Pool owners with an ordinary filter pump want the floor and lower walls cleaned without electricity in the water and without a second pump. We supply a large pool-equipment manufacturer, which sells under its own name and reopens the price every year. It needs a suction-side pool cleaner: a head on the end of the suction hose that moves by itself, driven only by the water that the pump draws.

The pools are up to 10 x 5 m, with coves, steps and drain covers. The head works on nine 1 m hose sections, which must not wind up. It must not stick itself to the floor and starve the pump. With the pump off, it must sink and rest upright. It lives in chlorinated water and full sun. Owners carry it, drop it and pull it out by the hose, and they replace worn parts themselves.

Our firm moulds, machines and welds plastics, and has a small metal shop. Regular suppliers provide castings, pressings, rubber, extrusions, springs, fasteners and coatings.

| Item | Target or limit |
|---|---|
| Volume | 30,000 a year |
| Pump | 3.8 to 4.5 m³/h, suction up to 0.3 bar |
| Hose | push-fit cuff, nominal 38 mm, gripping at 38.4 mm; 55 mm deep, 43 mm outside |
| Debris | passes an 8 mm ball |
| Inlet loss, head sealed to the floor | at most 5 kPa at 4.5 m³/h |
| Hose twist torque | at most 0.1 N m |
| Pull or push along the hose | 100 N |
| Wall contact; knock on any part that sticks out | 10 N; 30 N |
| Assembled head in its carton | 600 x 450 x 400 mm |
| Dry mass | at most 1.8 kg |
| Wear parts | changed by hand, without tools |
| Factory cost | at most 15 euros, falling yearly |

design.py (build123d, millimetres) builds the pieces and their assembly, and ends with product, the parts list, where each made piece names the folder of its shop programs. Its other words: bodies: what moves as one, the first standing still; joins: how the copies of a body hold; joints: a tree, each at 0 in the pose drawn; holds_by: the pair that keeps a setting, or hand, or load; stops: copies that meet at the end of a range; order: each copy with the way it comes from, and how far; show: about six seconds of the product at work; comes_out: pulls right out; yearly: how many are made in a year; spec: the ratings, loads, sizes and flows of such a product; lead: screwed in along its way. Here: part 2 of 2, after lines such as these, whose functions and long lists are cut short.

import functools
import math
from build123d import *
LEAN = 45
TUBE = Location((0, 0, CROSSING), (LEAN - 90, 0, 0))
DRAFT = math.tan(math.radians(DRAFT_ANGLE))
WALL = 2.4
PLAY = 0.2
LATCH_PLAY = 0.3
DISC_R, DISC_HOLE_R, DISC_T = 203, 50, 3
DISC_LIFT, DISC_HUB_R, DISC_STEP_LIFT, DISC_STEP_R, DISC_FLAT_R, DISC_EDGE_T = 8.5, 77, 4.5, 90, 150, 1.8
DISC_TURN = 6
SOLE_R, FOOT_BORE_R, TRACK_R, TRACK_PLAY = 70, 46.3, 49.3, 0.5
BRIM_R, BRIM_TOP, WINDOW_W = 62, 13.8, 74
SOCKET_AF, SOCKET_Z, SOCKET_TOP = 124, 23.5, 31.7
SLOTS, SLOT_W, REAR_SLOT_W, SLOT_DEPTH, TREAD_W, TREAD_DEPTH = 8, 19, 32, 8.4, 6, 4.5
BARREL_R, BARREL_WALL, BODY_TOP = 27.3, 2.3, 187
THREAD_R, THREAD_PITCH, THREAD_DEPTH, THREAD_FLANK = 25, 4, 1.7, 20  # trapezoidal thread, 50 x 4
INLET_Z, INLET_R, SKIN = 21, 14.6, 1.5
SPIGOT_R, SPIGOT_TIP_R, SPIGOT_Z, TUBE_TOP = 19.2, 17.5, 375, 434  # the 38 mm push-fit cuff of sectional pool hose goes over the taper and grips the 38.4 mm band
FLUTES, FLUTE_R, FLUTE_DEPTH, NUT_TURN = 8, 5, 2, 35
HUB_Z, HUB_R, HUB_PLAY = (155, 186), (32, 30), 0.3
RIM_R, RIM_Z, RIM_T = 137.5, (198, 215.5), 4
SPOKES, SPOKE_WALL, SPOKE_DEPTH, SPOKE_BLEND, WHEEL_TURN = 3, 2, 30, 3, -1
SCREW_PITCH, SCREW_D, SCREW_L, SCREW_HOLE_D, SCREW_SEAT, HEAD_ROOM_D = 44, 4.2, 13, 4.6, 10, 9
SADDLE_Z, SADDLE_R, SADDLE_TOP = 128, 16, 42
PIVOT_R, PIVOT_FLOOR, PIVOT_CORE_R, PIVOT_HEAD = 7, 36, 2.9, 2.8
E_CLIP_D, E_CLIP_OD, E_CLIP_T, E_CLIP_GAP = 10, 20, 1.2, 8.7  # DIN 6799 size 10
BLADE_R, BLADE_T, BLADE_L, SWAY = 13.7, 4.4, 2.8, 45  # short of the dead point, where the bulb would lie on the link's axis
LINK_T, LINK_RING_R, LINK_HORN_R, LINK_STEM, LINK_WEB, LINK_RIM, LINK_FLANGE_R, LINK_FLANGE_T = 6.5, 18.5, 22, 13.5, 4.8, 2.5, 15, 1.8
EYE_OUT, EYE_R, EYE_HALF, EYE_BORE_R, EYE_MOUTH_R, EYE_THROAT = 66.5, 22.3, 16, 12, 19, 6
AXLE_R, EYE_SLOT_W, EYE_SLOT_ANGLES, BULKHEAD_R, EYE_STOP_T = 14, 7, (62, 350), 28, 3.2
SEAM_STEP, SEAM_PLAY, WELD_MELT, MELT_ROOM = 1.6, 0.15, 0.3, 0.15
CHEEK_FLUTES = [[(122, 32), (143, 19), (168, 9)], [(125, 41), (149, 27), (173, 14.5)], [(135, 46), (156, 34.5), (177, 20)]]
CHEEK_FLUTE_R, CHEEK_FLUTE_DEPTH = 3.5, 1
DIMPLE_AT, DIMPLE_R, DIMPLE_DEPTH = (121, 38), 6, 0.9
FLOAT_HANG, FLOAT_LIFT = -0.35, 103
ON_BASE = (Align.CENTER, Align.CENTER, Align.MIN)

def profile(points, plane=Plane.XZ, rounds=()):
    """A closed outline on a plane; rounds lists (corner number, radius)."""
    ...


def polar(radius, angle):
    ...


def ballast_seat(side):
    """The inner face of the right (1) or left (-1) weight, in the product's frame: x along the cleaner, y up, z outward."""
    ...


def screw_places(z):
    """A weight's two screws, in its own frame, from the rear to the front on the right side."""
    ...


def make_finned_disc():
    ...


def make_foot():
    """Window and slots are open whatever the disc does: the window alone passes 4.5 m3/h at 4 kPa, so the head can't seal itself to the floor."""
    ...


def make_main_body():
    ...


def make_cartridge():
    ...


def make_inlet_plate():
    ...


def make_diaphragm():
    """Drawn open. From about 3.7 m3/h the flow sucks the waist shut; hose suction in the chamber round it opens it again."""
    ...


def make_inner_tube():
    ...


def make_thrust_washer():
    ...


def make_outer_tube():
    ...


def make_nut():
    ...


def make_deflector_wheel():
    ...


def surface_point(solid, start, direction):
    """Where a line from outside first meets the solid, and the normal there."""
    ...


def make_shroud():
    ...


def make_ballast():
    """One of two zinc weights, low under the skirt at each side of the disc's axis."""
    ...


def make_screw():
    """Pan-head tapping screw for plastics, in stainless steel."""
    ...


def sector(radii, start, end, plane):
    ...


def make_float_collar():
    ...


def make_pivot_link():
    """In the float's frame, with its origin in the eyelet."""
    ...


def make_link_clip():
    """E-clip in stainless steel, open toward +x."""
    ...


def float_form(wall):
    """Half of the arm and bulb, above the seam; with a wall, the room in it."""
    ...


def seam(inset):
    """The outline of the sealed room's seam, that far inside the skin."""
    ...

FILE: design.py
@functools.cache
def float_shell():
    """What both halves of the float share."""
    drum = EYE_R - WALL
    with BuildPart() as stop:
        plane, lean = Plane.YZ.rotated((0, 0, EYE_SLOT_ANGLES[0])).offset(AXLE_R), EYE_HALF * DRAFT
        extrude(profile([(-EYE_STOP_T, 0), (0, 0), (lean, EYE_HALF), (-EYE_STOP_T - lean, EYE_HALF)], plane), BULKHEAD_R + 1 - AXLE_R, dir=plane.z_dir)
        Cylinder(LINK_RING_R + LATCH_PLAY, EYE_SLOT_W, mode=Mode.SUBTRACT)
    with BuildPart() as room:
        add(float_form(WALL))
        Cone(drum + 0.2, drum - 0.2, EYE_HALF - 4, align=ON_BASE)
        # The bulkhead keeps the flooded eyelet apart from the dry bulb; the axle carries the link's ring
        revolve(profile([(BULKHEAD_R, 0), (BULKHEAD_R + WALL, 0), (BULKHEAD_R + WALL + 0.3, EYE_HALF), (BULKHEAD_R - 0.3, EYE_HALF)]), Axis.Z, mode=Mode.SUBTRACT)
        revolve(profile([(0, 0), (AXLE_R, 0), (AXLE_R, EYE_SLOT_W / 2), (AXLE_R + 1.7, EYE_SLOT_W / 2), (AXLE_R + 1.8, EYE_THROAT + 1.2), (drum - 1, EYE_HALF - 4.5), (EYE_R, EYE_HALF - 4.5),
                         (EYE_R, EYE_HALF), (0, EYE_HALF)]), Axis.Z, mode=Mode.SUBTRACT)
        # Rib at the slot's end, which meets the link's horn
        add(stop.part, mode=Mode.SUBTRACT)
    with BuildPart() as flutes:
        for flute in CHEEK_FLUTES:
            with BuildLine() as course:
                ThreePointArc(*flute)
            path = []
            for k in range(5):
                spot = course.line @ (k / 4)
                point, normal = surface_point(float_form(0), (spot.X, spot.Y, 100), (0, 0, -1))
                path.append(point + normal * (CHEEK_FLUTE_R + 0.3 - (CHEEK_FLUTE_DEPTH + 0.3) * math.sin(k * math.pi / 4) ** 0.5))
            with BuildLine() as line:
                Spline(path)
            with BuildSketch(Plane(line.line @ 0, x_dir=(line.line % 0).cross(Vector(0, 0, 1)).cross(line.line % 0), z_dir=line.line % 0)):
                Circle(CHEEK_FLUTE_R)
            sweep(path=line.line)
    with BuildPart() as shell:
        add(float_form(0))
        add(flutes.part, mode=Mode.SUBTRACT)
        # Dimple at the head of the middle flute
        point, normal = surface_point(float_form(0), (*DIMPLE_AT, 100), (0, 0, -1))
        with Locations(point + normal * (DIMPLE_R - DIMPLE_DEPTH)):
            Sphere(DIMPLE_R, mode=Mode.SUBTRACT)
        revolve(profile([(0, 0), (EYE_R + 0.2, 0), (EYE_R - 0.5, EYE_HALF), (0, EYE_HALF)], rounds=[(2, 1.2)]), Axis.Z)
        add(room.part, mode=Mode.SUBTRACT)
        # Flared mouth, and the slot that the link's stem swings in
        revolve(profile([(0, -1), (EYE_BORE_R, -1), (EYE_BORE_R + 0.2, EYE_THROAT), (EYE_BORE_R + 1.5, EYE_THROAT + 0.5), (EYE_MOUTH_R, EYE_HALF - 1), (EYE_MOUTH_R + 0.8, EYE_HALF + 0.1), (0, EYE_HALF + 0.1)]), Axis.Z, mode=Mode.SUBTRACT)
        extrude(sector((LINK_RING_R, BULKHEAD_R - 0.5), *EYE_SLOT_ANGLES, Plane.XY), EYE_SLOT_W / 2, both=True, mode=Mode.SUBTRACT)
    return shell.part


@functools.cache
def make_float_left():
    with BuildPart() as half:
        add(float_shell())
        # Rebate of the welded seam
        extrude(seam(WALL / 2 - SEAM_PLAY), SEAM_STEP + 0.1, both=True, mode=Mode.SUBTRACT)
    return half.part


@functools.cache
def make_float_right():
    middle = 0.75 * WALL - SEAM_PLAY / 2
    with BuildPart() as ridge:
        for side, mode in ((-1, Mode.ADD), (1, Mode.SUBTRACT)):
            for depth, half_width in ((SEAM_STEP - 0.1, 0.4), (SEAM_STEP + 0.1 + WELD_MELT, 0.12)):
                with BuildSketch(Plane.XY.offset(-depth)):
                    add(seam(middle + side * half_width))
            loft(ruled=True, mode=mode)
    with BuildPart() as half:
        add(float_shell())
        # Tongue of the seam, and the ridges on tongue and axle that start the ultrasonic weld
        extrude(seam(WALL / 2) - seam(WALL - SEAM_PLAY), SEAM_STEP, dir=(0, 0, -1))
        add(ridge.part)
        # The axle ends short of the seam: the gap takes its ridge's melt and keeps it out of the link's bearing
        Cylinder(AXLE_R + PLAY, 2 * MELT_ROOM, mode=Mode.SUBTRACT)
        axle = (AXLE_R + EYE_BORE_R) / 2
        revolve(profile([(axle - 0.4, MELT_ROOM), (axle + 0.4, MELT_ROOM), (axle + 0.12, -WELD_MELT), (axle - 0.12, -WELD_MELT)]), Axis.Z)
        mirror(about=Plane.XY, mode=Mode.REPLACE)
    return half.part


LINK = TUBE * Location(Plane((0, -EYE_OUT, SADDLE_Z), (0, 0, -1), (-1, 0, 0)))
HANGING = LINK * Rot(0, 0, FLOAT_HANG)

if __name__ == "__main__":
    assembly = Compound(children=[
        Rot(0, 0, DISC_TURN) * make_finned_disc(),  # Finned disc-1
        Location() * make_foot(),  # Foot-1
        TUBE * make_main_body(),  # Main body-1
        TUBE * make_cartridge(),  # Cartridge-1
        TUBE * make_inlet_plate(),  # Inlet plate-1
        TUBE * make_diaphragm(),  # Diaphragm-1
        TUBE * make_inner_tube(),  # Inner tube-1
        TUBE * make_shroud(),  # Shroud-1
        *[ballast_seat(side) * make_ballast() for side in (1, -1)],  # Ballast
        *[ballast_seat(side) * place * make_screw() for side in (1, -1) for place in screw_places(SCREW_SEAT)],  # Ballast screw
        TUBE * make_float_collar(),  # Float collar-1
        LINK * make_pivot_link(),  # Pivot link-1
        TUBE * Location(Plane((0, LATCH_PLAY - PIVOT_FLOOR, SADDLE_Z), (0, 0, 1), (0, 1, 0))) * make_link_clip(),  # Link clip-1
        HANGING * Pos(0, 0, WELD_MELT / 2) * make_float_left(),  # Float left-1
        HANGING * Pos(0, 0, -WELD_MELT / 2) * make_float_right(),  # Float right-1
        TUBE * Rot(0, 0, WHEEL_TURN) * make_deflector_wheel(),  # Deflector wheel-1
        TUBE * make_thrust_washer(),  # Thrust washer-1
        TUBE * make_outer_tube(),  # Outer tube-1
        TUBE * Rot(0, 0, NUT_TURN) * make_nut(),  # Nut-1
    ])


def on_tube(x, y, z):
    return [round(v, 3) for v in (TUBE * Pos(x, y, z)).position]


def moulded(name, material, finish, **more):
    return {name: {"folder": name.lower().replace(" ", "_"), "material": material, "finish": finish, **more}}


ALONG = [0, *polar(1, LEAN)]
BACK = [0, *polar(1, LEAN + 90)]
DOWN = [-v for v in ALONG]
EYE = on_tube(0, -EYE_OUT, SADDLE_Z)
HOSE_END = on_tube(0, 0, TUBE_TOP)
BLUE, DEEP_BLUE, SILVER, WHITE = "#0592d4 plastic", "#0785d2 plastic", "#cbc5cd plastic", "white plastic"

product = {
    "name": "Suction-side diaphragm pool cleaner",
    "yearly": 30000,
    # The TPU is a polyether grade of 80 Shore A, and the plastics in the light are UV-stabilised grades
    "pieces": {
        **moulded("Finned disc", "TPU", DEEP_BLUE),
        **moulded("Foot", "TPU", DEEP_BLUE),
        **moulded("Main body", "ABS", BLUE),
        **moulded("Cartridge", "ABS", BLUE),
        **moulded("Inlet plate", "ABS", WHITE),
        **moulded("Diaphragm", "TPU", "#d9c27a plastic", tube=2 * (INLET_R + SKIN)),
        **moulded("Inner tube", "ABS", WHITE),
        **moulded("Shroud", "ASA", SILVER),
        **moulded("Ballast", "zinc", "dark grey paint"),
        "Ballast screw": {"bought": f"TAPPING {SCREW_D}x{SCREW_L}", "material": "stainless steel 316"},
        **moulded("Float collar", "ASA", BLUE),
        **moulded("Pivot link", "acetal (POM)", DEEP_BLUE),
        "Link clip": {"bought": f"DIN6799 {E_CLIP_D}", "material": "stainless steel 316"},
        **moulded("Float left", "ASA", BLUE),
        **moulded("Float right", "ASA", BLUE),
        **moulded("Deflector wheel", "HDPE", SILVER),
        **moulded("Thrust washer", "HDPE", WHITE),
        **moulded("Outer tube", "ASA", BLUE),
        **moulded("Nut", "acetal (POM)", BLUE),
    },
    "bodies": {
        "head": ["Main body-1", "Foot-1"],
        "disc": ["Finned disc-1"],
        "link": ["Pivot link-1", "Link clip-1"],
        "float": ["Float left-1", "Float right-1"],
        "wheel": ["Deflector wheel-1"],
        "swivel": ["Outer tube-1"],
        "nut": ["Nut-1"],
    },
    "joins": [
        ["Foot-1", "Main body-1", "snap"],
        ["Cartridge-1", "Main body-1", "snap"],
        ["Inlet plate-1", "Cartridge-1", "snap"],
        ["Diaphragm-1", "Inlet plate-1", "snap"],
        ["Inner tube-1", "Diaphragm-1", "snap"],
        ["Float collar-1", "Main body-1", "snap"],
        ["Link clip-1", "Pivot link-1", "snap"],
        ["Float left-1", "Float right-1", "weld"],  # ultrasonic; the halves stand on their ridges, which the weld melts down until the seam shuts
    ],
    "joints": [
        {"name": "disc", "type": "hinge", "on": "head", "moves": "disc", "at": [0, 0, DISC_LIFT + DISC_T / 2], "axis": [0, 0, 1]},
        {"name": "float sway", "type": "hinge", "on": "head", "moves": "link", "at": on_tube(0, -SADDLE_TOP, SADDLE_Z), "axis": BACK, "range": [-SWAY, SWAY], "holds_by": "load"},
        {"name": "float lift", "type": "hinge", "on": "link", "moves": "float", "at": EYE, "axis": [-1, 0, 0], "range": [0, FLOAT_LIFT], "holds_by": "load"},
        {"name": "wheel", "type": "hinge", "on": "head", "moves": "wheel", "at": on_tube(0, 0, sum(HUB_Z) / 2), "axis": ALONG},
        # Its end play is meant: suction seats it on the washer, a pull on the hose seats it on the nut
        {"name": "swivel", "type": "hinge", "on": "head", "moves": "swivel", "at": on_tube(0, 0, BODY_TOP), "axis": ALONG},
        # Done up by hand until its flange bears on the body's end; undone only for service
        {"name": "nut", "type": "screw", "on": "head", "moves": "nut", "at": on_tube(0, 0, BODY_TOP), "axis": ALONG, "pitch": THREAD_PITCH, "range": [0, 3 * 360],
         "comes_out": True, "holds_by": ["Nut-1", "Main body-1"]},
    ],
    "stops": [
        {"joint": "nut", "at": 0, "between": ["Nut-1", "Main body-1"]},
        {"joint": "float sway", "at": -SWAY, "between": ["Pivot link-1", "Float collar-1"]},
        {"joint": "float sway", "at": SWAY, "between": ["Pivot link-1", "Float collar-1"]},
        {"joint": "float lift", "at": 0, "between": ["Float left-1", "Shroud-1"]},
        {"joint": "float lift", "at": FLOAT_LIFT, "between": ["Float left-1", "Pivot link-1"]},
    ],
    "order": [
        {"put": ["Main body-1"]},
        {"put": ["Ballast-1"], "from": [1, 0, 0], "travel": 30},
        {"put": ["Ballast screw-1", "Ballast screw-2"], "from": [1, 0, 0], "travel": 40},
        {"put": ["Ballast-2"], "from": [-1, 0, 0], "travel": 30},
        {"put": ["Ballast screw-3", "Ballast screw-4"], "from": [-1, 0, 0], "travel": 40},
        {"group": "cassette", "steps": [
            {"put": ["Diaphragm-1"]},
            {"put": ["Inlet plate-1"], "from": ALONG, "travel": 130},  # the soft diaphragm is folded and drawn through it
            {"put": ["Inner tube-1"], "from": ALONG, "travel": 25},
            {"put": ["Cartridge-1"], "from": ALONG, "travel": 410}]},
        {"put": ["@cassette"], "from": DOWN, "travel": 460},
        {"put": ["Foot-1"], "from": [0, 0, -1], "travel": 20},  # its lip is worked over the flange, side by side
        {"put": ["Finned disc-1"], "from": [0, 0, -1], "travel": 35},  # hooked into the track at the front and peeled round the sole
        {"put": ["Shroud-1"], "from": ALONG, "travel": 460},
        {"group": "float", "steps": [
            {"put": ["Pivot link-1"]},
            {"put": ["Float left-1"], "from": [-1, 0, 0], "travel": 50},
            {"put": ["Float right-1"], "from": [1, 0, 0], "travel": 50}]},
        {"group": "float set", "steps": [
            {"put": ["Float collar-1"]},
            {"put": ["@float"], "from": BACK, "travel": 40},
            {"put": ["Link clip-1"], "from": DOWN, "travel": 35}]},
        {"put": ["@float set"], "from": ALONG, "travel": 490},
        {"put": ["Deflector wheel-1"], "from": ALONG, "travel": 270},
        {"put": ["Thrust washer-1"], "from": ALONG, "travel": 270},
        {"put": ["Outer tube-1"], "from": ALONG, "travel": 270},
        {"put": ["Nut-1"], "path": [[v * travel for v in ALONG] for travel in (6 * THREAD_PITCH, 260)], "lead": THREAD_PITCH, "at": on_tube(0, 0, BODY_TOP)},
    ],
    "show": [
        {"move": {"float lift": FLOAT_LIFT}, "seconds": 1.2},
        {"move": {"disc": 60, "wheel": 120, "swivel": -90}, "seconds": 1},
        {"move": {"float sway": SWAY, "float lift": 60, "disc": 120, "wheel": 200, "swivel": -180}, "seconds": 1},
        {"move": {"float sway": -SWAY, "disc": 190, "wheel": 280, "swivel": -270}, "seconds": 1.2},
        {"move": {"float sway": 0, "float lift": FLOAT_LIFT, "disc": 240, "wheel": 360, "swivel": -360}, "seconds": 1},
        {"move": {"float lift": 0}, "seconds": 1},
    ],
    "spec": {
        "size": [2 * DISC_R, None, 340],
        "grams": 1500,
        "loads": [
            {"on": "Outer tube-1", "newtons": 100, "way": ALONG, "at": HOSE_END},  # hauled in by the hose
            {"on": "Outer tube-1", "newtons": 100, "way": DOWN, "at": HOSE_END},  # the hose's cuff is pushed on
            {"on": "Deflector wheel-1", "newtons": 10, "way": BACK, "at": on_tube(0, RIM_R, RIM_Z[1])},  # a wall
            {"joint": "float sway", "newtons": 30},  # a knock on the bulb
            {"joint": "float lift", "newtons": 30},
        ],
        # The pressure is the pump's suction, below that of the pool
        "flows": [{"of": "water", "bar": 0.3, "in": mouth, "out": on_tube(0, 0, TUBE_TOP - 5), "bore": 8}
                  for mouth in ([WINDOW_W / 4, BRIM_R - 8, (BRIM_TOP + SOCKET_Z) / 2], [0, SOLE_R - 5, SLOT_DEPTH / 2])],
    },
}
